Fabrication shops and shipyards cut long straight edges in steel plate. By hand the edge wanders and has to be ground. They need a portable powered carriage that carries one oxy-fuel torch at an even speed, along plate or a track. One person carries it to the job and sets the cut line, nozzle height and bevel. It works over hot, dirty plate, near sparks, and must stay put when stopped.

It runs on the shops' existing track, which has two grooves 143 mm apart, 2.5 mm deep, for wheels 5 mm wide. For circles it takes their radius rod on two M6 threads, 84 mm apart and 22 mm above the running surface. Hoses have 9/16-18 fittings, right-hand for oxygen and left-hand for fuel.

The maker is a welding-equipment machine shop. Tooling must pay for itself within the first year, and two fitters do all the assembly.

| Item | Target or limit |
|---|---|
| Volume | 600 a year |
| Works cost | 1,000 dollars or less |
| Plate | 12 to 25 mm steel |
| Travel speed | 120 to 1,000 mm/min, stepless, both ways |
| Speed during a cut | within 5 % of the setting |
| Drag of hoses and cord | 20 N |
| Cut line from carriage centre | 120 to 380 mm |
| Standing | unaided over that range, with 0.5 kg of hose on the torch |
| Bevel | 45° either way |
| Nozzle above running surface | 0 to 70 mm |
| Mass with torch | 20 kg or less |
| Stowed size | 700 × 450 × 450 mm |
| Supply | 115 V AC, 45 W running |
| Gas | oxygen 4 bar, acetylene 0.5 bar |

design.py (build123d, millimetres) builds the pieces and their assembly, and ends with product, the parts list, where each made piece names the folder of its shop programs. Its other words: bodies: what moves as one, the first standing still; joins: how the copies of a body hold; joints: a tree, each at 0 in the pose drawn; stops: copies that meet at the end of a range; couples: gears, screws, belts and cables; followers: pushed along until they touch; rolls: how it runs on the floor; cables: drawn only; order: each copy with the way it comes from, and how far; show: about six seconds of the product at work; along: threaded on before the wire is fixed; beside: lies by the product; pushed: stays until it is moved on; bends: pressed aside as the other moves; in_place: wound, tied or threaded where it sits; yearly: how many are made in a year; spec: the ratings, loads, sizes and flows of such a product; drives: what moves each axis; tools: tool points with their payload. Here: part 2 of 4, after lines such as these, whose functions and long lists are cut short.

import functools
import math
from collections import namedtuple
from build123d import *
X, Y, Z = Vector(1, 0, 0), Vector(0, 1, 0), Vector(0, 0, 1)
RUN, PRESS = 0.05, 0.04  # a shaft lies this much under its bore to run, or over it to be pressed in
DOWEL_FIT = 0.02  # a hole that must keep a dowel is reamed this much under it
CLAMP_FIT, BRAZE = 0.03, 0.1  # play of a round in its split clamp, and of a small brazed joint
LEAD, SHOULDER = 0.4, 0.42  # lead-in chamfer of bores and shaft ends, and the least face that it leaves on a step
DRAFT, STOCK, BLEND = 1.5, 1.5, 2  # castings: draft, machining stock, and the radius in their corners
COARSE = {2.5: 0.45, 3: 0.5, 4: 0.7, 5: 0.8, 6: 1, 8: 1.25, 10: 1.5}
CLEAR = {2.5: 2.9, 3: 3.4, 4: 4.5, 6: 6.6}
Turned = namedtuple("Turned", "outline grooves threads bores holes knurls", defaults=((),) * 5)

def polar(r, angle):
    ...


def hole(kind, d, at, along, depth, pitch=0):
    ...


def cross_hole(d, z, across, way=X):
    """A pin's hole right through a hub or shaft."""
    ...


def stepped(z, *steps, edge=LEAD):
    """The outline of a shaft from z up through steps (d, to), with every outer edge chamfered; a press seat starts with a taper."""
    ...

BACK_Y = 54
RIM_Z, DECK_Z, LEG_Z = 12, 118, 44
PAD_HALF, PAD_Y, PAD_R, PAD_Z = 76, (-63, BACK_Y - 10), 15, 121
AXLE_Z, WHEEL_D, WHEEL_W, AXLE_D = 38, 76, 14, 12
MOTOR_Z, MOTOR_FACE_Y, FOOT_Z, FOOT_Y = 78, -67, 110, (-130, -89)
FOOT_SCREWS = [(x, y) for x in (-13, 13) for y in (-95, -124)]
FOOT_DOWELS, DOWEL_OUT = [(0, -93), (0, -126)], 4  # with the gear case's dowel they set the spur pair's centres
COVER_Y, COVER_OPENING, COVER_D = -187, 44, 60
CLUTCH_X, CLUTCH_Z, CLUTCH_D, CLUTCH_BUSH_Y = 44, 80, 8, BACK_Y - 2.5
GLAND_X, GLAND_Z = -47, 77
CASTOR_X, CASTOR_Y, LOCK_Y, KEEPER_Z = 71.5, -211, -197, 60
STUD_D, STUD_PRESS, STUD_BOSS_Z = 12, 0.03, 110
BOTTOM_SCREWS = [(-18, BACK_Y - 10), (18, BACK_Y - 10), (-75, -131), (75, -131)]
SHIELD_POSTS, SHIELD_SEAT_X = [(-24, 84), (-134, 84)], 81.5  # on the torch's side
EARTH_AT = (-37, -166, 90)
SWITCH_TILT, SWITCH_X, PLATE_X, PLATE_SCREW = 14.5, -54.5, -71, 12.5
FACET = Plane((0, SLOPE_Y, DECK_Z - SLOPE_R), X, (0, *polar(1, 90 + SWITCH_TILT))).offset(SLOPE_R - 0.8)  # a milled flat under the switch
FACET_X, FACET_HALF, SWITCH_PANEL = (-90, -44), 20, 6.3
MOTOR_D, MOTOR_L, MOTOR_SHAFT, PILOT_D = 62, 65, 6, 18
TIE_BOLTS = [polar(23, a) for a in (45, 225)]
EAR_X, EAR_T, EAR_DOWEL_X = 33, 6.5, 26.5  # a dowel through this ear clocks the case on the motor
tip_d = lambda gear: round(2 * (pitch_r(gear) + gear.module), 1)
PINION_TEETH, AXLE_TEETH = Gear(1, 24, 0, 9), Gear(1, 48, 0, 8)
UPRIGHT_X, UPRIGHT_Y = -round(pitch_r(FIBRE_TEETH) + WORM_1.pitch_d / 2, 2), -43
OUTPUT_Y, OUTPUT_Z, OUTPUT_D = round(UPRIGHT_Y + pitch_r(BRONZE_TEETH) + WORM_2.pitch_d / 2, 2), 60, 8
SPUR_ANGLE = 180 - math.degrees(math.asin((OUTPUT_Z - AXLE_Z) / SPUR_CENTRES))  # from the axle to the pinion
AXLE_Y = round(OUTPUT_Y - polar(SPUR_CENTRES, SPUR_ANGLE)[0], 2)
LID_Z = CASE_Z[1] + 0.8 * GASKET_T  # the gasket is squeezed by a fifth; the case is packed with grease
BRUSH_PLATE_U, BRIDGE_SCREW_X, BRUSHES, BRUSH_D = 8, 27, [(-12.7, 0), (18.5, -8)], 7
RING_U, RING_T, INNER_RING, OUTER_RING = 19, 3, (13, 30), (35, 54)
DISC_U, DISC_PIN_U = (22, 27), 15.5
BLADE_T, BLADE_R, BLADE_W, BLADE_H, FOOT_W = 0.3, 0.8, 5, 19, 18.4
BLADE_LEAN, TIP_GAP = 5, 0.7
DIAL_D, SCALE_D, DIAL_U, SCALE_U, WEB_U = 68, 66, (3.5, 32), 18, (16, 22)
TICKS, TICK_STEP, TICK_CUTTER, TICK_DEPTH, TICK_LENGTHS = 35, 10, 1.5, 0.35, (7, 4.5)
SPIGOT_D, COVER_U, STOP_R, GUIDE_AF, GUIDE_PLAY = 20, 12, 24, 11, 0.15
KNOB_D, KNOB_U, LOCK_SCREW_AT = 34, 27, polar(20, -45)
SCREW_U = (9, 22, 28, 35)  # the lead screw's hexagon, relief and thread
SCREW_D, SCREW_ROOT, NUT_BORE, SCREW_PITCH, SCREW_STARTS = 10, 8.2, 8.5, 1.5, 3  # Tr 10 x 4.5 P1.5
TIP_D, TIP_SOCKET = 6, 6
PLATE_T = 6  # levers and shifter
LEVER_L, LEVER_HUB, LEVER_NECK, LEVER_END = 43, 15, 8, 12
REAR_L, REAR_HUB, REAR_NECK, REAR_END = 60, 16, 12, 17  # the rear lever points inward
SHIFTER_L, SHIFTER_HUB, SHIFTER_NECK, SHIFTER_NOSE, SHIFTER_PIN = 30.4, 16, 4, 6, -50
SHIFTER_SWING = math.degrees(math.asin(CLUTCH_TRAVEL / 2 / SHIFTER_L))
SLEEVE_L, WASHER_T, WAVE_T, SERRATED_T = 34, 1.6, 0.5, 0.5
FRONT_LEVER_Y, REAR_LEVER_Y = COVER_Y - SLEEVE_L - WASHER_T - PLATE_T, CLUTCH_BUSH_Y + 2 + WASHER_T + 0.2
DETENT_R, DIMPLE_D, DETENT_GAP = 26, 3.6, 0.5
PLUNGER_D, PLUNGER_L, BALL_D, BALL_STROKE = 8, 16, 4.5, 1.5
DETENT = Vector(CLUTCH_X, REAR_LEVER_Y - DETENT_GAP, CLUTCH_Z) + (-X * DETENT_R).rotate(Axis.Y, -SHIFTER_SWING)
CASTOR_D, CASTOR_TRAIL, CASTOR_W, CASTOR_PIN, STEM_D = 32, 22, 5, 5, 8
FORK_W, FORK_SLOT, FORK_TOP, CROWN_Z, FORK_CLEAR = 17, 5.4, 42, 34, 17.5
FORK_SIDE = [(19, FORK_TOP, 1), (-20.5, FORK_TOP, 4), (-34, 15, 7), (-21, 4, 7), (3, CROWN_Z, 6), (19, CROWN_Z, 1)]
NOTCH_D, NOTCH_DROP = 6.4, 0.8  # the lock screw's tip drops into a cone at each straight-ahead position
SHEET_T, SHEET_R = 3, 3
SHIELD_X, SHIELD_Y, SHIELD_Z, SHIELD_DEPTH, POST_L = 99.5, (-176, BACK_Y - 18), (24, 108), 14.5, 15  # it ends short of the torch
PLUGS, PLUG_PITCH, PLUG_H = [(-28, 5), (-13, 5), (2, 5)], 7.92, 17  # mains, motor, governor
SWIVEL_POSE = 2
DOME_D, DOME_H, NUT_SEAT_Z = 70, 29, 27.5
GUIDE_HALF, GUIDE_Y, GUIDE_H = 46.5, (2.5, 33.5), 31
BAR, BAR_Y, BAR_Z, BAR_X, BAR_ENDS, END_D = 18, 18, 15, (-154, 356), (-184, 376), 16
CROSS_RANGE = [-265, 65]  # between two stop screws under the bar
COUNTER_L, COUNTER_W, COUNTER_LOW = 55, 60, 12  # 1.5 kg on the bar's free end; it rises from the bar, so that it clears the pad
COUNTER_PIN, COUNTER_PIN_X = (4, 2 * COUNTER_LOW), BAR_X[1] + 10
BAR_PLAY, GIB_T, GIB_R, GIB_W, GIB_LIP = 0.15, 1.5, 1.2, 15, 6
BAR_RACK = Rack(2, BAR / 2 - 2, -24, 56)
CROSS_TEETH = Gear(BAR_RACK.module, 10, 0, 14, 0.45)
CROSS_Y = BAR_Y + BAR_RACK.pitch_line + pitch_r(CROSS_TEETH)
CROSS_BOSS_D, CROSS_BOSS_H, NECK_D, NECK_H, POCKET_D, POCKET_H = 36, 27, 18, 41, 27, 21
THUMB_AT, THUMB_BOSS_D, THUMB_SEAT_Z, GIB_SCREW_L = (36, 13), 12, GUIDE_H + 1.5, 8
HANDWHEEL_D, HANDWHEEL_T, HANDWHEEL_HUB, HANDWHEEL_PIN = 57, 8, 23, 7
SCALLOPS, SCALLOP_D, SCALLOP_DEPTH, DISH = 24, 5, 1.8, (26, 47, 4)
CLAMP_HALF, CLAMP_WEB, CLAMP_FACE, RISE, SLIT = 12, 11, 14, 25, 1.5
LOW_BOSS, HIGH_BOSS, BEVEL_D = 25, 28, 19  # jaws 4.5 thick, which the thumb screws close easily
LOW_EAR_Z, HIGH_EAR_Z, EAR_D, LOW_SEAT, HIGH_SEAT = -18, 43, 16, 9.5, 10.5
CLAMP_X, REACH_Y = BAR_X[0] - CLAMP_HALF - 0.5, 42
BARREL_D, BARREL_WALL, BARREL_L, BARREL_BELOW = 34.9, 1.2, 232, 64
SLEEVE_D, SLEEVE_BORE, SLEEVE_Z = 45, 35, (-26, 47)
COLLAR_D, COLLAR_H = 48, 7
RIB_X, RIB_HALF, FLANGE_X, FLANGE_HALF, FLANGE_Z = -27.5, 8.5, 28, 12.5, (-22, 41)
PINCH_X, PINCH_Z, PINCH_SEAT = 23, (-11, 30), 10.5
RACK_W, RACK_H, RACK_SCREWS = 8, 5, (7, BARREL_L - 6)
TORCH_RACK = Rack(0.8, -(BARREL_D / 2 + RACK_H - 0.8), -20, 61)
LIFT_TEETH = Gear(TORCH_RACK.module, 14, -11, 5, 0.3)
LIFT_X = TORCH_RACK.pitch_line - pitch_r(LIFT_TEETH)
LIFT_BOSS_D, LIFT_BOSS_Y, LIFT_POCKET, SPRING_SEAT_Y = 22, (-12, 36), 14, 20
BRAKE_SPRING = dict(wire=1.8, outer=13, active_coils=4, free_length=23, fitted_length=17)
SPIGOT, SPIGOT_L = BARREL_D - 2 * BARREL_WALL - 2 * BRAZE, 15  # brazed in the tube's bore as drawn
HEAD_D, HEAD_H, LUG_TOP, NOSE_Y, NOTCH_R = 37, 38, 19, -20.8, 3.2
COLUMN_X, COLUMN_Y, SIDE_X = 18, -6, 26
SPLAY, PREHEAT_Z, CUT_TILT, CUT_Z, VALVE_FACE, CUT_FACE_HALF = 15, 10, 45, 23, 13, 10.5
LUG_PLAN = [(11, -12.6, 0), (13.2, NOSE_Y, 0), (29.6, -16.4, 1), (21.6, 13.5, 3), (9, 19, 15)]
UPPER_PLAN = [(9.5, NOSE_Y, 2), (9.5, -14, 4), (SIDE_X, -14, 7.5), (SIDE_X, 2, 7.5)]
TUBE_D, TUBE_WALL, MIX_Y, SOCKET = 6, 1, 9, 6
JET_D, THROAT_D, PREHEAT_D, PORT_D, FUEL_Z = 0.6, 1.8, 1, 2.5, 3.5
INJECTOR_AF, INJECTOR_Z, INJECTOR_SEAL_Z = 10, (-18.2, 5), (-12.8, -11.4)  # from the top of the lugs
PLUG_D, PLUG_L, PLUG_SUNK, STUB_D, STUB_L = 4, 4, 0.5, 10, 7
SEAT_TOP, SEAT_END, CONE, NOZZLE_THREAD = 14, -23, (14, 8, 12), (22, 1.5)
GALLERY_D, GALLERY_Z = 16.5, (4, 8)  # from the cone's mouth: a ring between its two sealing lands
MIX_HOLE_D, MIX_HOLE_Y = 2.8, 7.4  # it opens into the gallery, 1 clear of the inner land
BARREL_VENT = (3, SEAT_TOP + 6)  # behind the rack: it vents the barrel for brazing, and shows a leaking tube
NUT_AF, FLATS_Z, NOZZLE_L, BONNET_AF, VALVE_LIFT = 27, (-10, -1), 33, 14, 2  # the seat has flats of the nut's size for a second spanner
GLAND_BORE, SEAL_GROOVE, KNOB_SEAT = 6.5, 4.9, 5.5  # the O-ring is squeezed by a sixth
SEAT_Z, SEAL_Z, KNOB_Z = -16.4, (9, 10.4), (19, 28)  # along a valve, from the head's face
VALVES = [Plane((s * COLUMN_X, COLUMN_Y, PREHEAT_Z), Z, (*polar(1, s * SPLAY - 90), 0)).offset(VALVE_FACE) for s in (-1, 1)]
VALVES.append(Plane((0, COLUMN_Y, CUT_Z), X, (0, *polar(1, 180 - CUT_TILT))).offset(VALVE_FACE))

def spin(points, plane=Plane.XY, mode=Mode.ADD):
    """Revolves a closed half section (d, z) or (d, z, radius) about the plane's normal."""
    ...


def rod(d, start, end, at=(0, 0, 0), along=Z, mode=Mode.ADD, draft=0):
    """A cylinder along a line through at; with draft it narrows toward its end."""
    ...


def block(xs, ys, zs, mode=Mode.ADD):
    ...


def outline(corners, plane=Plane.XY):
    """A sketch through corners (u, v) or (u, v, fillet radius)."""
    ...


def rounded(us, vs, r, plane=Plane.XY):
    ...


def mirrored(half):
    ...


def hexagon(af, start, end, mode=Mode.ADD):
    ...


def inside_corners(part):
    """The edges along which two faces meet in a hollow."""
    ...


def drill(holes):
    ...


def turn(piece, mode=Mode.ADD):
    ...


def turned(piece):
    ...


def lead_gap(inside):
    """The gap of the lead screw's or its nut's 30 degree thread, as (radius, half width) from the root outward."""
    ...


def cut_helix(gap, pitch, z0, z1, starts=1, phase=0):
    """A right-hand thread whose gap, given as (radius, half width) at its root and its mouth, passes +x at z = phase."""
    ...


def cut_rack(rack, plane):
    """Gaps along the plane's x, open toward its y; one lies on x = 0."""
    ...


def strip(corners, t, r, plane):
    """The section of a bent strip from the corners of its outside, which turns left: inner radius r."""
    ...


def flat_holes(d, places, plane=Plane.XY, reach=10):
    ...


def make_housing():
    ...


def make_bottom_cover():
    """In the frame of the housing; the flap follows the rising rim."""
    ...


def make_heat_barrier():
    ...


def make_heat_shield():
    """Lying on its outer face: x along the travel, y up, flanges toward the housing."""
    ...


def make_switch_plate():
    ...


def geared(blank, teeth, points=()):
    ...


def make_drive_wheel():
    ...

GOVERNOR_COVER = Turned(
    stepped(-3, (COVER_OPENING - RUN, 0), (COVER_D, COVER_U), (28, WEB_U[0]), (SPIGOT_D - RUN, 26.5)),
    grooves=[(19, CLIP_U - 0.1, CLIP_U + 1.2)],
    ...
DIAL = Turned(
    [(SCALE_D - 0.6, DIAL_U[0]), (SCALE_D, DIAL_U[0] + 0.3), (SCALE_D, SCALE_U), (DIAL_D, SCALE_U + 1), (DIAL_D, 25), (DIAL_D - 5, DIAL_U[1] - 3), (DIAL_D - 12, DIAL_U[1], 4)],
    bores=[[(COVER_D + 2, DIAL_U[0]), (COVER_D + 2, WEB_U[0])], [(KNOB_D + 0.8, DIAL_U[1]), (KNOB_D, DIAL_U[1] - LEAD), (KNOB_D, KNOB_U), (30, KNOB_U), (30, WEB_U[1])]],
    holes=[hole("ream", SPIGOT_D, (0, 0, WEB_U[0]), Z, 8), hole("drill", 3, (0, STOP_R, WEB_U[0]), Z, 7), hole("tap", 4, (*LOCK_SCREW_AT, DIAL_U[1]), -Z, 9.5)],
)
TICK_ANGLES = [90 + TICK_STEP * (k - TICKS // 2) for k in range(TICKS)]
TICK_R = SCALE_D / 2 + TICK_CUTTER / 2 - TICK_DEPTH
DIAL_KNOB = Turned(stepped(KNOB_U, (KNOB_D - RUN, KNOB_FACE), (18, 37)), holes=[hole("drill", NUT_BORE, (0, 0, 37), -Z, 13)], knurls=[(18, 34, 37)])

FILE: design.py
LEAD_SCREW = Turned(
    stepped(SCREW_U[0], (GUIDE_AF * 1.16, SCREW_U[1]), (SCREW_D, SCREW_U[3]), edge=0.8),
    grooves=[(SCREW_ROOT - 0.4, *SCREW_U[1:3])],
    holes=[hole("flat", TIP_D + 0.1, (0, 0, SCREW_U[0]), Z, TIP_SOCKET)],
)
TIP_U = DISC_U[1] + BLADE_H + TIP_GAP - (MOTOR_FACE_Y - MOTOR_L - COVER_Y)
FIBRE_TIP = Turned([(1.5, TIP_U), (TIP_D, TIP_U + 3), *stepped(TIP_U, (TIP_D, SCREW_U[0] + TIP_SOCKET))[2:]])


def make_governor_cover():
    with BuildPart() as cover:
        turn(GOVERNOR_COVER)
        hexagon(GUIDE_AF + GUIDE_PLAY, 7, 27, Mode.SUBTRACT)
    return cover.part


def make_dial():
    with BuildPart() as dial:
        turn(DIAL)
        for k, length in enumerate(TICK_LENGTHS):
            flat_holes(TICK_CUTTER, [polar(TICK_R, a) for a in TICK_ANGLES[1 - k :: 2]], Plane.XY.offset(DIAL_U[0]), length)
    return dial.part


def make_dial_knob():
    """The lead screw's nut: turned in the dial to calibrate it, and held by the lock screw."""
    with BuildPart() as knob:
        turn(DIAL_KNOB)
        cut_helix(lead_gap(True), SCREW_PITCH, KNOB_U, DIAL_KNOB.outline[-1][1], SCREW_STARTS, SCREW_PITCH / 2)
    return knob.part


def from_hexagon(piece, af):
    with BuildPart() as part:
        turn(piece)
        hexagon(af, piece.outline[0][1], piece.outline[-1][1], Mode.INTERSECT)
    return part.part


def make_lead_screw():
    with BuildPart() as screw:
        add(from_hexagon(LEAD_SCREW, GUIDE_AF))
        cut_helix(lead_gap(False), SCREW_PITCH, *SCREW_U[2:], SCREW_STARTS)
    return screw.part


def make_fibre_tip():
    return turned(FIBRE_TIP)


# ================================================================ clutch and castors
SHIFTER_PIN_WAY = Vector(polar(1, SHIFTER_PIN))
CLUTCH_SHAFT = Turned(  # along -y
    stepped(-REAR_LEVER_Y - PLATE_T, (CLUTCH_D - RUN, -FRONT_LEVER_Y)),
    holes=[
        *[cross_hole(2.5, -y - PLATE_T / 2, CLUTCH_D, Y) for y in (FRONT_LEVER_Y, REAR_LEVER_Y)],
        cross_hole(2.5, -AXLE_Y, CLUTCH_D, SHIFTER_PIN_WAY.rotate(Axis.Z, -90 - SHIFTER_SWING)),
    ],
)
CLUTCH_SLEEVE = Turned(stepped(-6, (12 + PRESS, 0), (15, SLEEVE_L)), holes=[hole("ream", CLUTCH_D, (0, 0, -6), Z, SLEEVE_L + 7)])
LEVER_HOLES = [hole("ream", CLUTCH_D, (0, 0, PLATE_T), -Z, PLATE_T + 1), cross_hole(2.5, PLATE_T / 2, LEVER_HUB, Y)]
DIMPLES = [(*polar(DETENT_R, s * SHIFTER_SWING), PLATE_T) for s in (-1, 1)]
REAR_HOLES = [LEVER_HOLES[0], cross_hole(2.5, PLATE_T / 2, REAR_HUB, Y), *[h for at in DIMPLES for h in (hole("drill", 1.5, at, -Z, 2.5), hole("sink", DIMPLE_D, at, -Z, 0))]]
SHIFTER_HOLES = [LEVER_HOLES[0], cross_hole(2.5, PLATE_T / 2, SHIFTER_HUB, SHIFTER_PIN_WAY)]


def arm(hub, neck, wide, end, length):
    """A hub on the origin, a tapering arm along x, and a round end about length."""
    with BuildSketch() as plan:
        Circle(hub / 2)
        Polygon((0, -neck / 2), (length, -wide / 2), (length, wide / 2), (0, neck / 2), align=None)
        with Locations((length, 0)):
            Circle(end / 2)
        fillet([v for v in plan.vertices() if abs(Vector(v).length - hub / 2) < 0.01 and v.X > 0], 3)
    return plan.sketch


def lever_plan():
    return arm(LEVER_HUB, LEVER_NECK - 1, LEVER_END, LEVER_END, LEVER_L - LEVER_END / 2)


def rear_lever_plan():
    return arm(REAR_HUB, REAR_NECK, REAR_END, REAR_END, REAR_L - REAR_END / 2)


def shifter_plan():
    return arm(SHIFTER_HUB, 8, SHIFTER_NECK - 0.5, SHIFTER_NOSE, SHIFTER_L)


def make_clutch_lever():
    with BuildPart() as lever:
        extrude(lever_plan(), PLATE_T, dir=Z)
        drill(LEVER_HOLES)
    return lever.part


def make_rear_lever():
    with BuildPart() as lever:
        extrude(rear_lever_plan(), PLATE_T, dir=Z)
        drill(REAR_HOLES)
    return lever.part


def make_shifter():
    with BuildPart() as shifter:
        extrude(shifter_plan(), PLATE_T, dir=Z)
        drill(SHIFTER_HOLES)
    return shifter.part


def make_clutch_shaft():
    return turned(CLUTCH_SHAFT)


def make_clutch_sleeve():
    return turned(CLUTCH_SLEEVE)


CASTOR_AXLE = Vector(0, -CASTOR_TRAIL, CASTOR_D / 2)
SLOT_WAY = Vector(0, 1, 1).normalized()  # from the axle toward the crown
FORK_HOLES = [
    hole("ream", STEM_D, (0, 0, FORK_TOP), -Z, 9),
    hole("ream", CASTOR_PIN - DOWEL_FIT, CASTOR_AXLE + X * FORK_W / 2, -X, FORK_W + 1),
    *[hole("sink", NOTCH_D, (0, s * (LOCK_Y - CASTOR_Y), FORK_TOP), -Z, 0) for s in (-1, 1)],
]
CASTOR_STEM = Turned(stepped(CROWN_Z, (STEM_D + PRESS, FORK_TOP - 0.5), (STEM_D - RUN, 66)), grooves=[(5.5, KEEPER_Z - 2.1, KEEPER_Z + 2.1)])
CASTOR_WHEEL = Turned(stepped(-CASTOR_W / 2, (CASTOR_D, CASTOR_W / 2), edge=1), holes=[hole("drill", CASTOR_PIN + 0.1, (0, 0, CASTOR_W / 2), -Z, CASTOR_W + 1)])


def make_castor_fork():
    with BuildPart() as fork:
        extrude(outline(FORK_SIDE, Plane.YZ), FORK_W / 2, both=True)
        with Locations(Plane(CASTOR_AXLE + SLOT_WAY * FORK_CLEAR, X, SLOT_WAY)):
            Box(FORK_SLOT, 80, 40, align=(Align.CENTER, Align.CENTER, Align.MAX), mode=Mode.SUBTRACT)
        drill(FORK_HOLES)
    return fork.part


def make_castor_stem():
    return turned(CASTOR_STEM)


def make_castor_wheel():
    return turned(CASTOR_WHEEL)


# ================================================================ turret and crossbar
CHANNEL = (BAR + BAR_PLAY, BAR + GIB_T + BAR_PLAY)
CHANNEL_Z = BAR_Z + GIB_T / 2
TURRET_HOLES = [
    hole("seat", POCKET_D, (0, CROSS_Y, POCKET_H), Z, POCKET_H),
    hole("ream", 10, (0, CROSS_Y, POCKET_H), Z, NECK_H - POCKET_H + 3),
    hole("ream", STUD_D, (0, 0, 0), Z, DOME_H + 2),
    hole("seat", 17, (0, 0, NUT_SEAT_Z), -Z, 6),
    hole("seat", THUMB_BOSS_D + 2, (*THUMB_AT, THUMB_SEAT_Z), -Z, STOCK + 0.5),
    hole("tap", 6, (*THUMB_AT, THUMB_SEAT_Z), -Z, 12),
    hole("drill", BAR, (GUIDE_HALF, BAR_Y, CHANNEL_Z), -X, 2 * GUIDE_HALF + 1),
]
TURRET_STUD = Turned(
    stepped(STUD_BOSS_Z - PAD_Z - 3, (18, STUD_BOSS_Z - PAD_Z), (STUD_D + STUD_PRESS, -0.5), (STUD_D - RUN, NUT_SEAT_Z - 2), (8, NUT_SEAT_Z + 10.5)),
    grooves=[(6.2, NUT_SEAT_Z - 2, NUT_SEAT_Z + 0.5)],
    threads=[(8, COARSE[8], NUT_SEAT_Z + 10.5, NUT_SEAT_Z + 0.5)],
)
CROSS_PINION_Z = POCKET_H - CROSS_TEETH.z1
HANDWHEEL_Z = NECK_H + 0.3
CROSS_PINION = Turned(
    stepped(0, (tip_d(CROSS_TEETH), CROSS_TEETH.z1), (10 - RUN, HANDWHEEL_Z - CROSS_PINION_Z), (8 - RUN, HANDWHEEL_Z - CROSS_PINION_Z + 16)),
    holes=[cross_hole(3, HANDWHEEL_Z - CROSS_PINION_Z + HANDWHEEL_PIN, 8)],
)
HANDWHEEL = Turned(
    stepped(0, (NECK_D, HANDWHEEL_HUB), (HANDWHEEL_D, HANDWHEEL_HUB + HANDWHEEL_T), edge=1),
    holes=[hole("ream", 8, (0, 0, 0), Z, 18), cross_hole(3, HANDWHEEL_PIN, NECK_D)],
)
SCALLOP_R = HANDWHEEL_D / 2 + SCALLOP_D / 2 - SCALLOP_DEPTH
BAR_STOPS = [math.copysign(GUIDE_HALF + 3.5, -end) - end for end in CROSS_RANGE]  # their heads meet the guide's ends
CROSSBAR = Turned(  # along z, teeth toward +y
    stepped(BAR_ENDS[0], (END_D - CLAMP_FIT, BAR_X[0]), (BAR * 1.42, BAR_X[1]), (END_D - CLAMP_FIT, BAR_ENDS[1])),
    holes=[*[hole("tap", 4, (BAR / 2, 0, z), -X, 7.5) for z in BAR_STOPS], cross_hole(COUNTER_PIN[0], COUNTER_PIN_X, END_D)],
)


@functools.cache
def turret_casting():
    with BuildPart() as guide:
        extrude(rounded((-GUIDE_HALF, GUIDE_HALF), GUIDE_Y, 2, Plane.XY.offset(-STOCK)), GUIDE_H + STOCK, dir=Z, taper=1)
        fillet(guide.faces().sort_by(Axis.Z)[-1].edges(), 1.2)
    with BuildPart() as turret:
        spin([(0, -STOCK), (DOME_D, -STOCK), (DOME_D - 0.4, 5), (22, DOME_H, 25), (0, DOME_H)])
        add(guide.part)
        boss = [(0, -STOCK), (CROSS_BOSS_D + 1, -STOCK), (CROSS_BOSS_D, CROSS_BOSS_H - 7), (CROSS_BOSS_D - 14, CROSS_BOSS_H, 7.5), (NECK_D + 1, CROSS_BOSS_H + 2), (NECK_D, NECK_H + STOCK), (0, NECK_H + STOCK)]
        spin(boss, Plane((0, CROSS_Y, 0)))
        rod(THUMB_BOSS_D, GUIDE_H - 1, THUMB_SEAT_Z + STOCK, (*THUMB_AT, 0), draft=5)
        fillet(inside_corners(turret.part), BLEND)
    return turret.part


def make_turret():
    with BuildPart() as turret:
        add(turret_casting())
        block((-60, 60), (-60, 60), (0, NECK_H), Mode.INTERSECT)
        drill(TURRET_HOLES)
        extrude(rounded((BAR_Y - CHANNEL[0] / 2, BAR_Y + CHANNEL[0] / 2), (CHANNEL_Z - CHANNEL[1] / 2, CHANNEL_Z + CHANNEL[1] / 2), 0, Plane.YZ), 60, both=True, mode=Mode.SUBTRACT)
    return turret.part


GIB_HALF = GUIDE_HALF + 0.8 + GIB_T
GIB_SIDE = [(-GIB_HALF, GIB_LIP), (-GIB_HALF, 0), (GIB_HALF, 0), (GIB_HALF, GIB_LIP)]


def make_gib():
    """The friction key: the thumb screw presses it on the bar, and its lips keep it in the guide."""
    with BuildPart() as gib:
        extrude(strip(GIB_SIDE, GIB_T, GIB_R, Plane.XZ), GIB_W / 2, both=True)
    return gib.part


def make_turret_stud():
    return turned(TURRET_STUD)


def make_cross_pinion():
    return geared(CROSS_PINION, CROSS_TEETH)


def make_handwheel():
    inner, outer, deep = DISH
    with BuildPart() as wheel:
        turn(HANDWHEEL)
        flat_holes(SCALLOP_D, [polar(SCALLOP_R, 360 * k / SCALLOPS) for k in range(SCALLOPS)], Plane.XY.offset(HANDWHEEL_HUB))
        spin([(inner, HANDWHEEL_HUB), (outer, HANDWHEEL_HUB), (outer, HANDWHEEL_HUB + deep), (inner, HANDWHEEL_HUB + deep)], mode=Mode.SUBTRACT)
    return wheel.part


def make_crossbar():
    with BuildPart() as bar:
        turn(CROSSBAR)
        block((-BAR / 2, BAR / 2), (-BAR / 2, BAR / 2), BAR_ENDS, Mode.INTERSECT)
        cut_rack(BAR_RACK, Plane((0, 0, 0), Z, -X))
    return bar.part


def make_counterweight():
    """In the frame of the bar, against the shoulder of its free end."""
    with BuildPart() as weight:
        block((BAR_X[1], BAR_X[1] + COUNTER_L), (-COUNTER_W / 2, COUNTER_W / 2), (-COUNTER_LOW, COUNTER_W - COUNTER_LOW))
        chamfer(weight.edges(), 1)
        drill([hole("ream", END_D, (BAR_X[1], 0, 0), X, BAR_ENDS[1] - BAR_X[1] + 1), hole("drill", COUNTER_PIN[0], (COUNTER_PIN_X, 0, -COUNTER_LOW), Z, COUNTER_PIN[1])])
    return weight.part


# ================================================================ angle clamp and torch holder
def both_ways(us, vs, r, half):
    """A pad on the parting y = 0, drafted to both sides."""
    for way in (-Y, Y):
        extrude(rounded(us, vs, r, Plane.XZ), half, dir=way, taper=DRAFT)


CLAMP_HOLES = [
    hole("ream", BEVEL_D, (0, CLAMP_FACE, RISE), -Y, 2 * CLAMP_FACE + 1),
    hole("ream", END_D, (CLAMP_HALF, 0, 0), -X, 2 * CLAMP_HALF + 1),
    hole("seat", 13, (0, -LOW_SEAT, LOW_EAR_Z - 1), Y, 3),
    hole("drill", CLEAR[6], (0, -LOW_SEAT, LOW_EAR_Z - 1), Y, LOW_SEAT - 1),
    hole("tap", 6, (0, -LOW_SEAT, LOW_EAR_Z - 1), Y, LOW_SEAT + CLAMP_WEB + 2),
    hole("seat", 13, (-HIGH_SEAT, 0, HIGH_EAR_Z + 1), X, 3),
    hole("drill", CLEAR[6], (-HIGH_SEAT, 0, HIGH_EAR_Z + 1), X, HIGH_SEAT - 1),
    hole("tap", 6, (-HIGH_SEAT, 0, HIGH_EAR_Z + 1), X, HIGH_SEAT + CLAMP_HALF + 2),
]
CLAMP_SLITS = (-5, RISE + 5)  # where the saw's two cuts end, inside the bores


@functools.cache
def angle_clamp_casting():
    with BuildPart() as clamp:
        rod(LOW_BOSS, -20, 20, along=X)
        rod(EAR_D, -20, 20, (0, 0, HIGH_EAR_Z + 1), X)
        both_ways((-20, 20), (0, HIGH_EAR_Z), 0, EAR_D / 2 - 0.5)
        with BuildPart(mode=Mode.INTERSECT):
            both_ways((-CLAMP_HALF, CLAMP_HALF), (-40, 60), 0, 20)
        both_ways((-10, 10), (LOW_EAR_Z - 10, 0), 8, CLAMP_WEB)
        rod(HIGH_BOSS, 0, CLAMP_FACE, (0, 0, RISE), -Y, draft=DRAFT)
        rod(HIGH_BOSS, 0, CLAMP_FACE + STOCK, (0, 0, RISE), Y, draft=DRAFT)
    return clamp.part


def make_angle_clamp():
    with BuildPart() as clamp:
        add(angle_clamp_casting())
        block((-20, 20), (CLAMP_FACE, 20), (0, 50), Mode.SUBTRACT)
        drill(CLAMP_HOLES)
        block((-20, 20), (-SLIT / 2, SLIT / 2), (-40, CLAMP_SLITS[0]), Mode.SUBTRACT)
        block((-SLIT / 2, SLIT / 2), (-20, 20), (CLAMP_SLITS[1], 60), Mode.SUBTRACT)
    return clamp.part


SHOULDER_Y, STUD_END_Y = CLAMP_FACE - REACH_Y, -CLAMP_FACE - REACH_Y
CHANNEL_W, CHANNEL_X = RACK_W + 0.3, BARREL_D / 2 + RACK_H + 0.3
HOLDER_HOLES = [
    hole("bore", SLEEVE_BORE, (0, 0, SLEEVE_Z[1]), -Z, SLEEVE_Z[1] - SLEEVE_Z[0] + 1),
    hole("seat", LIFT_POCKET, (LIFT_X, LIFT_TEETH.z1, 0), Y, LIFT_TEETH.z1 - LIFT_BOSS_Y[0] + 1),
    hole("ream", 8, (LIFT_X, LIFT_TEETH.z1, 0), Y, SPRING_SEAT_Y - LIFT_TEETH.z1 + 1),
    hole("seat", LIFT_POCKET, (LIFT_X, SPRING_SEAT_Y, 0), -Y, LIFT_BOSS_Y[1] - SPRING_SEAT_Y + 1),
    *[hole("seat", 7.6, (PINCH_X, -PINCH_SEAT, z), Y, 4) for z in PINCH_Z],
    *[hole("drill", CLEAR[4], (PINCH_X, -PINCH_SEAT, z), Y, PINCH_SEAT - 0.7) for z in PINCH_Z],
    *[hole("tap", 4, (PINCH_X, -PINCH_SEAT, z), Y, PINCH_SEAT + FLANGE_HALF + 1.5) for z in PINCH_Z],
]
LIFT_WHEEL_Y = SPRING_SEAT_Y + BRAKE_SPRING["fitted_length"]
LIFT_PINION = Turned(stepped(LIFT_TEETH.z0, (tip_d(LIFT_TEETH), LIFT_TEETH.z1), (8 - RUN, LIFT_WHEEL_Y + 16)), holes=[cross_hole(3, LIFT_WHEEL_Y + HANDWHEEL_PIN, 8, Y)])


@functools.cache
def torch_holder_casting():
    """Without its core."""
    ends = (SLEEVE_Z[0] - STOCK - 0.5, SLEEVE_Z[1] + STOCK + 0.5)
    with BuildPart() as holder:
        rod(SLEEVE_D, ends[0] - 1, ends[1] + 1)
        both_ways((RIB_X, 0), (ends[0] - 1, ends[1] + 1), 0, RIB_HALF)
        with BuildPart(mode=Mode.INTERSECT):
            both_ways((-40, 40), ends, 0, 30)
        both_ways((10, FLANGE_X + 0.5), FLANGE_Z, 5, FLANGE_HALF)
        fillet(inside_corners(holder.part), BLEND)
        for end in (LIFT_BOSS_Y[0], LIFT_BOSS_Y[1]):
            rod(LIFT_BOSS_D, 0, abs(end), (LIFT_X, 0, 0), Y * math.copysign(1, end), draft=DRAFT)
        rod(HIGH_BOSS, 0, STOCK - SHOULDER_Y, along=-Y, draft=DRAFT)
        fillet(max(inside_corners(holder.part), key=lambda e: e.length), BLEND)
        top = SLEEVE_Z[1]
        spin([(0, top - COLLAR_H - 3), (SLEEVE_D - 1, top - COLLAR_H - 3), (COLLAR_D, top - COLLAR_H), (COLLAR_D, top + 1), (SLEEVE_D - 1, top + STOCK), (0, top + STOCK)])
        rod(BEVEL_D + 2 * STOCK + 1.5, -SHOULDER_Y, STOCK - STUD_END_Y, along=-Y, draft=DRAFT)
    return holder.part


def make_torch_holder():
    with BuildPart() as holder:
        add(torch_holder_casting())
        block((-50, 50), (-70, 50), SLEEVE_Z, Mode.INTERSECT)
        d = BEVEL_D - CLAMP_FIT
        stud = [(d, -SHOULDER_Y), (d, -STUD_END_Y - LEAD), (d - 2 * LEAD, -STUD_END_Y), (0, -STUD_END_Y), (0, 70), (32, 70), (32, -SHOULDER_Y)]
        spin(stud, Plane.XZ, Mode.SUBTRACT)
        drill(HOLDER_HOLES)
        block((-CHANNEL_X, 0), (-CHANNEL_W / 2, CHANNEL_W / 2), (-40, 60), Mode.SUBTRACT)
        block((0, 40), (-SLIT / 2, SLIT / 2), (-40, 60), Mode.SUBTRACT)
    return holder.part


def make_lift_pinion():
    return geared(LIFT_PINION, LIFT_TEETH)


def make_brake_spring():
    return make_ring(BRAKE_SPRING["outer"] - 2 * BRAKE_SPRING["wire"], BRAKE_SPRING["outer"], BRAKE_SPRING["fitted_length"])


# ================================================================ torch
TUBE_Z = (SEAT_TOP - SOCKET, BARREL_L - SPIGOT_L + SOCKET)
BARREL_HOLES = [hole("drill", d, (-BARREL_D / 2, 0, z), X, 3) for d, z in (*[(CLEAR[3], z) for z in RACK_SCREWS], BARREL_VENT)]
RACK_HOLES = [h for z in RACK_SCREWS for h in (hole("sink", 6.9, (-BARREL_D / 2 - RACK_H, 0, z - BARREL_BELOW), X, 0), hole("drill", CLEAR[3], (-BARREL_D / 2 - RACK_H, 0, z - BARREL_BELOW), X, RACK_H + 0.5))]
RACK_Z = (1 - BARREL_BELOW, BARREL_L - BARREL_BELOW - 0.5)
seat_depth = lambda valve: VALVE_FACE + ((MIX_Y - COLUMN_Y) / math.cos(math.radians(SPLAY)) if valve.z_dir.Z < 0.1 else -COLUMN_Y / math.cos(math.radians(CUT_TILT)))
plug_seat = lambda h: hole("drill", PLUG_D, h.at, h.along, PLUG_L + PLUG_SUNK)
cone_d = lambda z: CONE[0] + (CONE[1] - CONE[0]) * z / CONE[2]
DROP_X = COLUMN_X - (MIX_Y - COLUMN_Y) * math.tan(math.radians(SPLAY))  # where the passages from the preheat seats end
PORT_X = DROP_X + 8.5 / math.cos(math.radians(SPLAY))  # on the lugs' outer walls
INJECTOR_SEAT = Vector(0, MIX_Y, LUG_TOP)
PORTS = [  # each is shut by a brazed plug
    hole("drill", PORT_D, (-PORT_X, MIX_Y, PREHEAT_Z), X, PORT_X - 2),  # preheat oxygen, to the injector above its seal
    hole("drill", PORT_D, (DROP_X, MIX_Y, LUG_TOP), -Z, LUG_TOP - FUEL_Z),  # fuel, down from its valve
    hole("drill", PORT_D, (PORT_X, MIX_Y, FUEL_Z), -X, PORT_X - 2),  # and on to the room round the jet, below the seal
    hole("drill", 3, (-SIDE_X, COLUMN_Y, CUT_Z), X, SIDE_X - 3),  # oxygen, to the cutting valve
]
PORT_HOLES = [*map(plug_seat, PORTS), *PORTS]
HEAD_HOLES = [  # oxygen enters on the left and fuel on the right
    *[hole("flat", STUB_D, (s * COLUMN_X, COLUMN_Y, HEAD_H), -Z, STUB_L + 0.5) for s in (-1, 1)],
    *[hole("drill", 5, (s * COLUMN_X, COLUMN_Y, HEAD_H), -Z, HEAD_H - PREHEAT_Z) for s in (-1, 1)],
    *[hole("flat", TUBE_D + BRAZE, (0, y, -SPIGOT_L), Z, SOCKET) for y in (0, MIX_Y)],
    hole("drill", 4, (0, 0, -SPIGOT_L), Z, SPIGOT_L + CUT_Z + COLUMN_Y),
    hole("tap", 8, INJECTOR_SEAT, -Z, 8.5, 1),
    hole("ream", GLAND_BORE, INJECTOR_SEAT, -Z, 17),
    hole("drill", 3, (0, MIX_Y, -SPIGOT_L), Z, SOCKET + 2),
    hole("drill", THROAT_D, (0, MIX_Y, -SPIGOT_L), Z, SPIGOT_L),
    *PORT_HOLES,
    *[h for v in VALVES for h in (hole("drill", 11, v.origin, -v.z_dir, VALVE_FACE + 1), hole("tap", 12, v.origin, -v.z_dir, 8.5, 1), hole("drill", 3, v.origin, -v.z_dir, seat_depth(v)))],
    hole("tap", 3, (-SPIGOT / 2, 0, RACK_SCREWS[1] - BARREL_L), X, 7),
]
INJECTOR_BORE = hole("drill", PORT_D, (0, 0, INJECTOR_Z[1]), -Z, 19)
INJECTOR = Turned(
    [(2.2, INJECTOR_Z[0]), (4.4, -15.5), *stepped(-15.5, (4.4, -13.8), (GLAND_BORE - RUN, -7), (8, 0), (INJECTOR_AF * 1.16, INJECTOR_Z[1]), edge=0.7)[2:]],
    grooves=[(SEAL_GROOVE, *INJECTOR_SEAL_Z), (5, -10.2, -7.55), (6.6, -2, 0)],
    threads=[(8, 1, -7, -2)],
    holes=[plug_seat(INJECTOR_BORE), INJECTOR_BORE, hole("drill", JET_D, (0, 0, INJECTOR_Z[0]), Z, 4.2), cross_hole(1.5, PREHEAT_Z - LUG_TOP, 5)],
)
GALLERY = [(cone_d(GALLERY_Z[0]), GALLERY_Z[0]), *[(GALLERY_D, z) for z in GALLERY_Z], (cone_d(GALLERY_Z[1]), GALLERY_Z[1])]
SEAT_RELIEF = (FLATS_Z[0] - 3.15, FLATS_Z[0])
NOZZLE_SEAT = Turned(
    stepped(SEAT_END, (NOZZLE_THREAD[0], FLATS_Z[0]), (SPIGOT, SEAT_TOP), edge=0.9),
    grooves=[(NOZZLE_THREAD[0] - 2.1, *SEAT_RELIEF)],
    threads=[(*NOZZLE_THREAD, SEAT_END, SEAT_RELIEF[0])],
    bores=[[(d, SEAT_END + z) for d, z in [(CONE[0], 0), *GALLERY, CONE[1:]]]],
    holes=[
        *[hole("flat", TUBE_D + BRAZE, (0, y, SEAT_TOP), -Z, SOCKET) for y in (0, MIX_Y)],
        hole("drill", 4, (0, 0, SEAT_TOP), -Z, SEAT_TOP - SEAT_END - CONE[2] + 1),
        hole("drill", MIX_HOLE_D, (0, MIX_HOLE_Y, TUBE_Z[0]), -Z, TUBE_Z[0] - SEAT_END - GALLERY_Z[1] + 1.5),
        hole("drill", 4, (0, MIX_Y, TUBE_Z[0]), -Z, 4),
        hole("tap", 3, (-SPIGOT / 2, 0, RACK_SCREWS[0]), X, 7),
    ],
)
NOZZLE_NUT = Turned(
    stepped(SEAT_END - 6, (NUT_AF * 1.16, SEAT_END + 10), edge=2),
    bores=[[(NOZZLE_THREAD[0] + over, SEAT_END + z) for over, z in ((1, 10), (0, 9.5), (0, 0), (0.4, 0), (0.4, -3))]],
    holes=[hole("drill", 14.5, (0, 0, SEAT_END + 10), -Z, 17)],
)
GAS_PLUG = Turned(stepped(-PLUG_L, (PLUG_D - BRAZE, 0), edge=0.3))
BONNET = Turned(
    stepped(-7, (12, 0), (BONNET_AF * 1.16, 6), (11, 16), edge=0.7),
    grooves=[(10.6, -2, 0)],
    threads=[(12, 1, -7, -2)],
    holes=[hole("tap", 8, (0, 0, -7), Z, 10, 1), hole("ream", GLAND_BORE, (0, 0, -7), Z, 24)],
)
VALVE_STEM = Turned(
    [(1.5, SEAT_Z - 1.3), (5, SEAT_Z + 1.73), (5, -7 - 2 * VALVE_LIFT), *stepped(-7 - 2 * VALVE_LIFT, (9, -7 - VALVE_LIFT), (8, 0), (GLAND_BORE - RUN, KNOB_Z[0]), (KNOB_SEAT + PRESS, KNOB_Z[1]))],
    grooves=[(6.6, -7 - VALVE_LIFT, -7), (SEAL_GROOVE, *SEAL_Z)],
    threads=[(8, 1, 0, -7)],
)
KNOB_BORE = hole("ream", KNOB_SEAT, (0, 0, KNOB_Z[0]), Z, 11)
PREHEAT_KNOB = Turned([(23, KNOB_Z[0]), (25, KNOB_Z[0] + 1), (25, KNOB_Z[0] + 5), (20, KNOB_Z[0] + 5.5), (8, KNOB_Z[1], 9)], holes=[KNOB_BORE], knurls=[(25, KNOB_Z[0] + 1, KNOB_Z[0] + 5)])
OXYGEN_WHEEL = Turned(stepped(KNOB_Z[0], (14, KNOB_Z[0] + 4), (36, KNOB_Z[1] + 2), edge=1.5), bores=[[(28, KNOB_Z[1] + 2), (24, KNOB_Z[1])]], holes=[KNOB_BORE], knurls=[(36, KNOB_Z[0] + 5.5, KNOB_Z[1] + 0.5)])


def make_barrel():
    with BuildPart() as barrel:
        add(make_ring(BARREL_D - 2 * BARREL_WALL, BARREL_D, BARREL_L))
        drill(BARREL_HOLES)
    return barrel.part


def make_torch_rack():
    with BuildPart() as rack:
        block((-BARREL_D / 2 - RACK_H, -BARREL_D / 2), (-RACK_W / 2, RACK_W / 2), RACK_Z)
        cut_rack(TORCH_RACK, Plane((0, 0, 0), Z, -Y))
        drill(RACK_HOLES)
    return rack.part


def make_gas_tube():
    return make_ring(TUBE_D - 2 * TUBE_WALL, TUBE_D, TUBE_Z[1] - TUBE_Z[0])


def head_plan():
    """A round body with a lug for each preheat valve."""
    with BuildSketch() as plan:
        Circle(HEAD_D / 2)
        add(outline(mirrored(LUG_PLAN)))
        fillet([v for v in plan.vertices() if abs(Vector(v).length - HEAD_D / 2) < 0.01 and v.Y < 0], NOTCH_R)
    return plan.sketch


def make_torch_head():
    with BuildPart() as head:
        extrude(head_plan(), LUG_TOP, dir=Z)
        extrude(outline(mirrored(UPPER_PLAN), Plane.XY.offset(LUG_TOP)), HEAD_H - LUG_TOP, dir=Z)
        extrude(rounded((-CUT_FACE_HALF, CUT_FACE_HALF), (-20, 20), 0, VALVES[2]), 12, dir=VALVES[2].z_dir, mode=Mode.SUBTRACT)
        spin([(0, -SPIGOT_L), *stepped(-SPIGOT_L, (SPIGOT, 1))[:2], (SPIGOT, 0), (0, 0)])
        drill(HEAD_HOLES)
    return head.part


def make_injector():
    return from_hexagon(INJECTOR, INJECTOR_AF)


def make_gas_plug():
    return turned(GAS_PLUG)


def make_nozzle_seat():
    with BuildPart() as seat:
        turn(NOZZLE_SEAT)
        for s in (-1, 1):
            block((s * NUT_AF / 2, s * SPIGOT), (-SPIGOT, SPIGOT), FLATS_Z, Mode.SUBTRACT)
    return seat.part


def make_nozzle_nut():
    return from_hexagon(NOZZLE_NUT, NUT_AF)


def make_bonnet():
    return from_hexagon(BONNET, BONNET_AF)


def make_valve_stem():
    return turned(VALVE_STEM)


def make_preheat_knob():
    return turned(PREHEAT_KNOB)


def make_oxygen_wheel():
    return turned(OXYGEN_WHEEL)


# ================================================================ bought parts
HEADS = {  # head diameter, head height, key
    "ISO4762": {3: (5.5, 3, 2.5), 4: (7, 4, 3)},
    "ISO7045": {2.5: (5, 2.1, 2.6), 3: (5.6, 2.4, 3), 4: (8, 3.1, 4.2)},
    "ISO7380": {6: (10.5, 3.3, 4)},
    "ISO10642": {3: (6.72, 0, 2)},
    "ISO4026": {4: (4, 0, 2), 6: (6, 0, 3)},
}


def shank(d, length):
    return [(0, -length), (d - 1.2 * COARSE[d], -length), (d, 0.6 * COARSE[d] - length)]


def make_screw(standard, d, length):
    head, high, key = HEADS[standard][d]
    tops = {
        "ISO4762": [(d, 0), (head, 0), (head, 0.9 * high), (0.9 * head, high)],
        "ISO7045": [(d, 0), (head, 0), (head, 0.45 * high), (0.58 * head, high, 0.5 * head)],
        "ISO7380": [(d, 0), (head, 0), (head, 0.15 * high), (0.45 * head, high, 0.55 * head)],
        "ISO10642": [(d, (d - head) / 2), (head, 0)],
        "ISO4026": [(d, 0)],
    }
    with BuildPart() as screw:
        spin([*shank(d, length), *tops[standard], (0, high)])
        if standard == "ISO7045":
            for wide, long in ((0.2 * d, key), (key, 0.2 * d)):
                block((-wide / 2, wide / 2), (-long / 2, long / 2), (0.4 * high, high), Mode.SUBTRACT)
        else:
            hexagon(key, high - 0.5 * d + 0.1 * d * (standard == "ISO7380"), high, Mode.SUBTRACT)
    return screw.part


def make_ring(bore, outer, high):
    with BuildPart() as ring:
        spin([(bore, 0), (outer, 0), (outer, high), (bore, high)])
    return ring.part


def make_dowel(d, length):
    return turned(Turned(stepped(0, (d, length), edge=0.1 * d)))


def make_spring_pin(d, length):
    with BuildPart() as pin:
        spin([(0.6 * d, -length / 2), *stepped(-length / 2, (d, length / 2), edge=0.1 * d), (0.6 * d, length / 2)])
        block((-0.06 * d, 0.06 * d), (-d, 0), (-length, length), Mode.SUBTRACT)
    return pin.part


def make_bush(bore, outer, length):
    """Drawn to its nominal sizes: the outside is sold r7, 0.02 to 0.04 over its reamed hole."""
    flange, high = 2 * outer - bore, (outer - bore) / 2
    with BuildPart() as bush:
        spin([(bore, high - length), *stepped(high - length, (outer, 0), (flange, high)), (bore, high)])
    return bush.part


def make_dome_nut():
    with BuildPart() as nut:
        hexagon(13, 0, 6.4)
        spin([(0, 6.4), (12.3, 6.4), (12.3, 9.85), (0, 16, 6.15)])
        rod(8, 0, 9.6, mode=Mode.SUBTRACT)
    return nut.part


def make_circlip():
    with BuildPart() as clip:
        with BuildSketch():
            with Locations((0, 0.5)):
                Circle(11.6)
            with Locations((0, -10)):
                Rectangle(11.6, 8)
            Circle(13.5, mode=Mode.INTERSECT)
            Circle(9.5, mode=Mode.SUBTRACT)
            with Locations((0, -12)):
                Rectangle(3.6, 10, mode=Mode.SUBTRACT)
            with Locations((-3.8, -10.8), (3.8, -10.8)):
                Circle(1, mode=Mode.SUBTRACT)
        extrude(amount=1.2)
    return clip.part

def make_wave_washer():
    wave = lambda r: Edge.make_spline([(*polar(r, a), 0.55 + 0.55 * math.cos(math.radians(3 * a))) for a in range(0, 360, 10)], periodic=True)
    with BuildPart() as washer:
        extrude(Face.make_surface_from_curves(wave(10.7), wave(12.8)), 0.3, dir=Z)
    return washer.part


def make_o_ring():
    with BuildPart() as ring:
        Torus((GLAND_BORE + SEAL_GROOVE) / 4, 0.5)
    return ring.part


def make_thumb_screw(length, collar, wide):
    """M6, with a spade head."""
    with BuildPart() as screw:
        spin([*shank(6, length), (6, 0), (collar, 0), (collar, 2), (5, 4), (0, 4)])
        with BuildSketch(Plane.XZ):
            with Locations((0, wide / 4 + 1)):
                Ellipse(wide / 2, wide / 4)
        extrude(amount=1.6, both=True)
    return screw.part


def make_lock_screw():
    with BuildPart() as screw:
        spin([*shank(6, 60), (6, 0), *stepped(0, (24, 5), edge=0.8), (10, 5), (0, 6.5, 9)])
        flat_holes(1.2, [polar(12.2, a) for a in range(0, 360, 12)], reach=6)
    return screw.part


def make_wing_screw():
    with BuildPart() as screw:
        spin([*shank(6, 10), (6, 0), (13, 0), (11, 8), (0, 8)])
        extrude(outline(mirrored([(5, 1.5, 0), (16.5, 9, 5), (16.5, 17, 4), (8, 17, 4), (3, 7, 0)]), Plane.XZ), 1.65, both=True)
    return screw.part


def make_standoff():
    with BuildPart() as post:
        hexagon(10, 0, POST_L)
        spin([*shank(6, 10), (6, 0), (0, 0)])
        rod(6, 3, POST_L, mode=Mode.SUBTRACT)
    return post.part


MOTOR_FOOT_HOLES = [((-x, FOOT_Z - MOTOR_Z, y - MOTOR_FACE_Y), -Y, 4, 8) for x, y in FOOT_SCREWS]
MOTOR_TAIL_HOLES = [((s * BRIDGE_SCREW_X, 0, -MOTOR_L), Z, 3, 9) for s in (-1, 1)]
MOTOR_DOWEL_HOLES = [*[((-x, FOOT_Z - MOTOR_Z, y - MOTOR_FACE_Y), -Y, 3, 10 - DOWEL_OUT) for x, y in FOOT_DOWELS], ((-EAR_DOWEL_X, 0, 0), -Z, 3.03, DOWEL_OUT + 1)]
MOTOR_BEARINGS = (-7, 1 - MOTOR_L)


def make_motor():
    """Series motor, its face on z = 0 and its foot toward +y."""
    with BuildPart() as motor:
        spin([(0, -MOTOR_L), *stepped(-MOTOR_L, (MOTOR_D, 0), (PILOT_D - RUN, 2), edge=0.8), (0, 2)])
        block((-18, 18), (20, FOOT_Z - MOTOR_Z), [y - MOTOR_FACE_Y for y in FOOT_Y])
        rod(10, -MOTOR_D / 2 - 3, MOTOR_D / 2 + 3, (0, 0, 14 - MOTOR_L), X)  # brush caps
        spin([(0, -MOTOR_L), (7, -MOTOR_L), (7, 1 - MOTOR_L), (19, 1 - MOTOR_L), (19, 7 - MOTOR_L), (22, 7 - MOTOR_L), (22, 20 - MOTOR_L), (36, 20 - MOTOR_L), (36, -7), (19, -7), (19, -1), (7, -1), (7, 2), (0, 2)], mode=Mode.SUBTRACT)
        for x, y in TIE_BOLTS:
            rod(CLEAR[4], -MOTOR_L, 0, (-x, y, 0), mode=Mode.SUBTRACT)
            rod(7.6, -MOTOR_L, 6 - MOTOR_L, (-x, y, 0), mode=Mode.SUBTRACT)
        for at, along, d, depth in MOTOR_FOOT_HOLES + MOTOR_TAIL_HOLES + MOTOR_DOWEL_HOLES:
            rod(d, 0, depth, at, along, Mode.SUBTRACT)
    return motor.part


WORM_U = UPRIGHT_Y - MOTOR_FACE_Y
ARMATURE = Turned(
    stepped(-MOTOR_L - 21, (MOTOR_SHAFT - 0.01, 9 - MOTOR_L), (18, 20 - MOTOR_L), (26, 26 - MOTOR_L), (35, -15), (26, -9), (MOTOR_SHAFT - 0.01, WORM_U + 6)),
    holes=[cross_hole(2, WORM_U - 13, MOTOR_SHAFT, Y), cross_hole(2, -MOTOR_L - DISC_PIN_U, MOTOR_SHAFT, Y)],
)


def make_brush_holder():
    with BuildPart() as holder:
        spin([(0, 5), *stepped(5, (BRUSH_D, 17)), (4.1, 17), (4.1, 11), (0, 11)])
        block((-1.5, 1.5), (-8, 0), (5, 5.6))  # solder tag
    return holder.part


def make_carbon():
    return turned(Turned([(4, 11), (4, RING_U)]))


def make_contact():
    """As riveted: the silver face toward +z."""
    return turned(Turned([(3, -BLADE_T - 0.6), (3, -BLADE_T), (2, -BLADE_T), (2, 0), (4, 0), (4, 0.7), (1.5, 1)]))


SWITCH_PIVOT = 7.8
SWITCH_TAGS = [(x, y) for x in (-9.5, 0, 9.5) for y in (-5.25, 5.25)]


def make_switch():
    with BuildPart() as switch:
        block((-14.5, 14.5), (-9.5, 9.5), (-20, 0))
        spin([(0, 0), (12, 0), (12, 11.2), (10.4, 12), (8.8, 12), (8.8, 3), (0, 3)])
        for x, y in SWITCH_TAGS:
            block((x - 0.4, x + 0.4), (y - 3.15, y + 3.15), (-28, -20))
    return switch.part


def make_switch_lever():
    with BuildPart() as lever:
        with Locations((0, 0, SWITCH_PIVOT)):
            Sphere(4.35)
        spin([(0, SWITCH_PIVOT), (4, SWITCH_PIVOT), (5.6, 18.7), (0, 21.5, 2.8)])
    return lever.part


def make_switch_nut():
    with BuildPart() as nut:
        hexagon(14, 0.8, 3.3)
        rod(17, 0, 0.8)
        rod(12, 0, 4, mode=Mode.SUBTRACT)
    return nut.part


def make_gland():
    """With four ribs round its cap."""
    ribs = [p for z in (6, 9.6, 13.2, 16.8) for p in ((15.4, z), (18, z + 0.5), (18, z + 2.1), (15.4, z + 2.6))]
    with BuildPart() as gland:
        hexagon(18, 0, 5)
        spin([(0, -6), (14.6, -6), (16, -5.3), (16, 0), (15.4, 5), *ribs, (11.4, 21), (0, 21)])
        rod(9, -6, 21, mode=Mode.SUBTRACT)
    return gland.part


def make_plunger():
    mouth, lip = BALL_D - 0.06, 0.27
    with BuildPart() as body:
        turn(Turned(stepped(-PLUNGER_L, (PLUNGER_D, 0), edge=0.6), bores=[[(mouth, 0), (mouth, -lip), (BALL_D + 0.1, -lip), (BALL_D + 0.1, -10)]]))
        block((-PLUNGER_D, PLUNGER_D), (-0.6, 0.6), (-PLUNGER_L, 1.5 - PLUNGER_L), Mode.SUBTRACT)
    return body.part


def make_plunger_ball():
    with BuildPart() as ball:
        with Locations((0, 0, BALL_STROKE - BALL_D / 2)):
            Sphere(BALL_D / 2)
    return ball.part


def make_plug():
    with BuildPart() as plug:
        extrude(rounded((-13, 13), (-13.5, 13.5), 7), 26, dir=Z)
        rod(14, 26, 46, draft=5)
        for x in (-6.35, 6.35):
            block((x - 0.76, x + 0.76), (2, 8.35), (-17.5, 0))
        rod(4.75, -20.6, 0, (0, -6.7, 0))
    return plug.part


def make_board_plug():
    """A keyed two-pole header with its latching plug."""
    with BuildPart() as plug:
        block((-5.9, 5.9), (-3.5, 3.5), (0, PLUG_H))
        block((-2.5, 2.5), (3.5, 5.2), (4, PLUG_H - 3))
        for s in (-1, 1):
            rod(1.6, -3.7, 0, (s * PLUG_PITCH / 2, 0, 0))
    return plug.part


def make_ring_terminal():
    with BuildPart() as terminal:
        rod(8, 0, 0.75)
        block((0, 8), (-1.6, 1.6), (0, 0.75))
        rod(4.3, 7, 17, (0, 0, 1.6), X)
        rod(4.3, 0, 0.75, mode=Mode.SUBTRACT)
    return terminal.part


CHECK_Z = (-3, 8)  # a non-return valve in each nipple


def make_nipple():
    """Hose fitting 9/16-18 (CGA size B) on a brazing stub, tapped for a non-return valve."""
    with BuildPart() as nipple:
        spin([(0, -STUB_L), *stepped(-STUB_L, (STUB_D - BRAZE, 0), (14.3, 2), (11.5, 5.5), (14.3, 14), edge=0.6), (0, 14)])
        spin([(0, -STUB_L), (4.5, -STUB_L), (4.5, CHECK_Z[0]), (6, CHECK_Z[0]), (6, 10), (10.6, 14), (0, 14)], mode=Mode.SUBTRACT)
    return nipple.part


def make_check_valve():
    with BuildPart() as valve:
        spin([(3.2, CHECK_Z[0]), *stepped(CHECK_Z[0], (6, CHECK_Z[1])), (3.2, CHECK_Z[1])])
        block((-3, 3), (-0.5, 0.5), (CHECK_Z[1] - 1.2, CHECK_Z[1]), Mode.SUBTRACT)
    return valve.part


def make_nozzle():
    """On the seat's end at z = 0: a cone with a ring groove, six preheat holes and the oxygen bore."""
    cone, (low, high), top = lambda z: (cone_d(z), z), GALLERY_Z, CONE[2] - 1
    with BuildPart() as nozzle:
        spin([(0, -NOZZLE_L), (9, -NOZZLE_L), (14, -12), (14, -3), (18, -3), (18, -0.5), (CONE[0], -0.5), cone(0), cone(low), (7, low), (7, high), cone(high), cone(top), (0, top)])
        spin([(0, -NOZZLE_L), (1.6, -NOZZLE_L), (1.6, -20), (4, -10), (4, top), (0, top)], mode=Mode.SUBTRACT)
        for a in range(0, 360, 60):
            start, tip = Vector(*polar(4.6, a), low + 1), Vector(*polar(2.8, a), -NOZZLE_L - 1)
            rod(PREHEAT_D, 0, (tip - start).length, start, tip - start, Mode.SUBTRACT)
    return nozzle.part


# ================================================================ where things stand
def frame(origin, z=Z, x=None):
    return Plane(Vector(origin), x, z).location if x is not None else Plane(Vector(origin), z_dir=z).location


def point(place, *at):
    return [round(v, 4) for v in (place * Pos(*at)).position]


def way(place, along):
    return [round(v, 6) for v in (place * Pos(along)).position - place.position]


def in_hole(h, place=Location(), out=0):
    """A screw that goes into this hole, its head out from the mouth."""
    return place * frame(h.at - h.along * out, -h.along)


def across(angle):
    """A direction square to the axle, from +y toward +z."""
    return Vector(0, *polar(1, angle))


def pin_in(place, h):
    return place * frame(h.at + h.along * (h.depth - 0.5) / 2, -h.along)


AXLE_AT = frame((0, AXLE_Y, AXLE_Z), X, across(SPUR_ANGLE + 14 * 360 / AXLE_TEETH.teeth))
OUTPUT_AT = frame((0, OUTPUT_Y, OUTPUT_Z), X, across(SPUR_ANGLE - 180 + 8.5 * 360 / PINION_TEETH.teeth))
UPRIGHT_AT = frame((UPRIGHT_X, UPRIGHT_Y, OUTPUT_Z), Z, Y)
FIBRE_AT = frame((UPRIGHT_X, UPRIGHT_Y, MOTOR_Z), Z, X)
MOTOR_AT = frame((0, MOTOR_FACE_Y, MOTOR_Z), Y, -X)
LID_AT = Pos(0, 0, LID_Z)
TAIL_AT = frame((0, MOTOR_FACE_Y - MOTOR_L, MOTOR_Z), -Y, X)
DISC_AT = TAIL_AT * Rot(0, 0, -90)
BLADES_AT = DISC_AT * Pos(0, 0, DISC_U[1])
DIAL_AT = frame((0, COVER_Y, MOTOR_Z), -Y, X)
CLUTCH_AT = frame((CLUTCH_X, 0, CLUTCH_Z), -Y, X)
FRONT_LEVER_AT = CLUTCH_AT * Pos(0, 0, -FRONT_LEVER_Y - PLATE_T)
REAR_LEVER_AT = CLUTCH_AT * Pos(0, 0, -REAR_LEVER_Y - PLATE_T) * Rot(0, 0, 180)
DETENT_AT = frame(DETENT, Y, X)
SHIFTER_AT = CLUTCH_AT * Pos(0, 0, -AXLE_Y - PLATE_T / 2) * Rot(0, 0, -90 - SHIFTER_SWING)
CASTORS_AT = [Pos(s * CASTOR_X, CASTOR_Y, 0) for s in (-1, 1)]
SHIELD_AT = frame((-SHIELD_X, 0, 0), X, Y)
SWITCH_AT = FACET.location * Pos(SWITCH_X, 0, -SWITCH_PANEL) * Rot(0, 0, 90)
GLAND_AT = frame((GLAND_X, COVER_Y, GLAND_Z), -Y, X)
EARTH_TAG_AT = frame(EARTH_AT, -Z, Y)
TURRET_AT = Pos(0, 0, PAD_Z) * Rot(0, 0, SWIVEL_POSE)
BAR_AT = TURRET_AT * Pos(0, BAR_Y, BAR_Z)
CROSS_AT = TURRET_AT * Pos(0, CROSS_Y, CROSS_PINION_Z) * Rot(0, 0, -90)
CROSS_WHEEL_AT = CROSS_AT * Pos(0, 0, HANDWHEEL_Z - CROSS_PINION_Z)
CLAMP_AT = BAR_AT * Pos(CLAMP_X, 0, 0)
HOLDER_AT = CLAMP_AT * Pos(0, REACH_Y, RISE)
LIFT_AT = HOLDER_AT * frame((LIFT_X, 0, 0), Y, X)
LIFT_WHEEL_AT = LIFT_AT * Pos(0, 0, LIFT_WHEEL_Y) * Rot(0, 0, 90)
TORCH_AT = HOLDER_AT * Pos(0, 0, -BARREL_BELOW)
HEAD_AT = TORCH_AT * Pos(0, 0, BARREL_L)
INJECTOR_AT = HEAD_AT * Pos(INJECTOR_SEAT)
NIPPLES_AT = [HEAD_AT * Pos(s * COLUMN_X, COLUMN_Y, HEAD_H) for s in (-1, 1)]
VALVES_AT = [HEAD_AT * v.location for v in VALVES]
CORD_D, COIL_AT = 8.4, (203, -42)
PLUG_AT = frame((9, BACK_Y + 53, 13), X, Z)

if __name__ == "__main__":
    handwheel, wheel, fork, stem, castor = make_handwheel(), make_drive_wheel(), make_castor_fork(), make_castor_stem(), make_castor_wheel()
    bonnet, valve, knob, tube, gas_plug, nipple = make_bonnet(), make_valve_stem(), make_preheat_knob(), make_gas_tube(), make_gas_plug(), make_nipple()
    make_screw, make_ring, make_bush, make_dowel, make_spring_pin, make_thumb_screw = map(functools.cache, (make_screw, make_ring, make_bush, make_dowel, make_spring_pin, make_thumb_screw))
    assembly = Compound(children=[
        Location() * make_housing(),  # Housing-1
        Location() * make_bottom_cover(),  # Bottom cover-1
        Pos(0, -90, RIM_Z) * make_heat_barrier(),  # Heat barrier-1
        *[frame((x, y, RIM_Z - SHEET_T), -Z) * make_ring(4.3, 8, SERRATED_T) for x, y in BOTTOM_SCREWS],  # Serrated washer
        *[frame((x, y, RIM_Z - SHEET_T - SERRATED_T), -Z) * make_screw("ISO7045", 4, 10) for x, y in BOTTOM_SCREWS],  # Bottom screw
        SHIELD_AT * make_heat_shield(),  # Heat shield-1
        *[frame((-SHIELD_SEAT_X, y, z), -X) * make_standoff() for y, z in SHIELD_POSTS],  # Shield post
        frame((-SHIELD_X, *SHIELD_POSTS[0]), -X, across(20)) * make_wing_screw(),  # Wing screw-1
        frame((-SHIELD_X, *SHIELD_POSTS[1]), -X) * make_screw("ISO7380", 6, 10),  # Shield screw-1
        FACET.location * Pos(PLATE_X, 0, 0) * make_switch_plate(),  # Switch plate-1
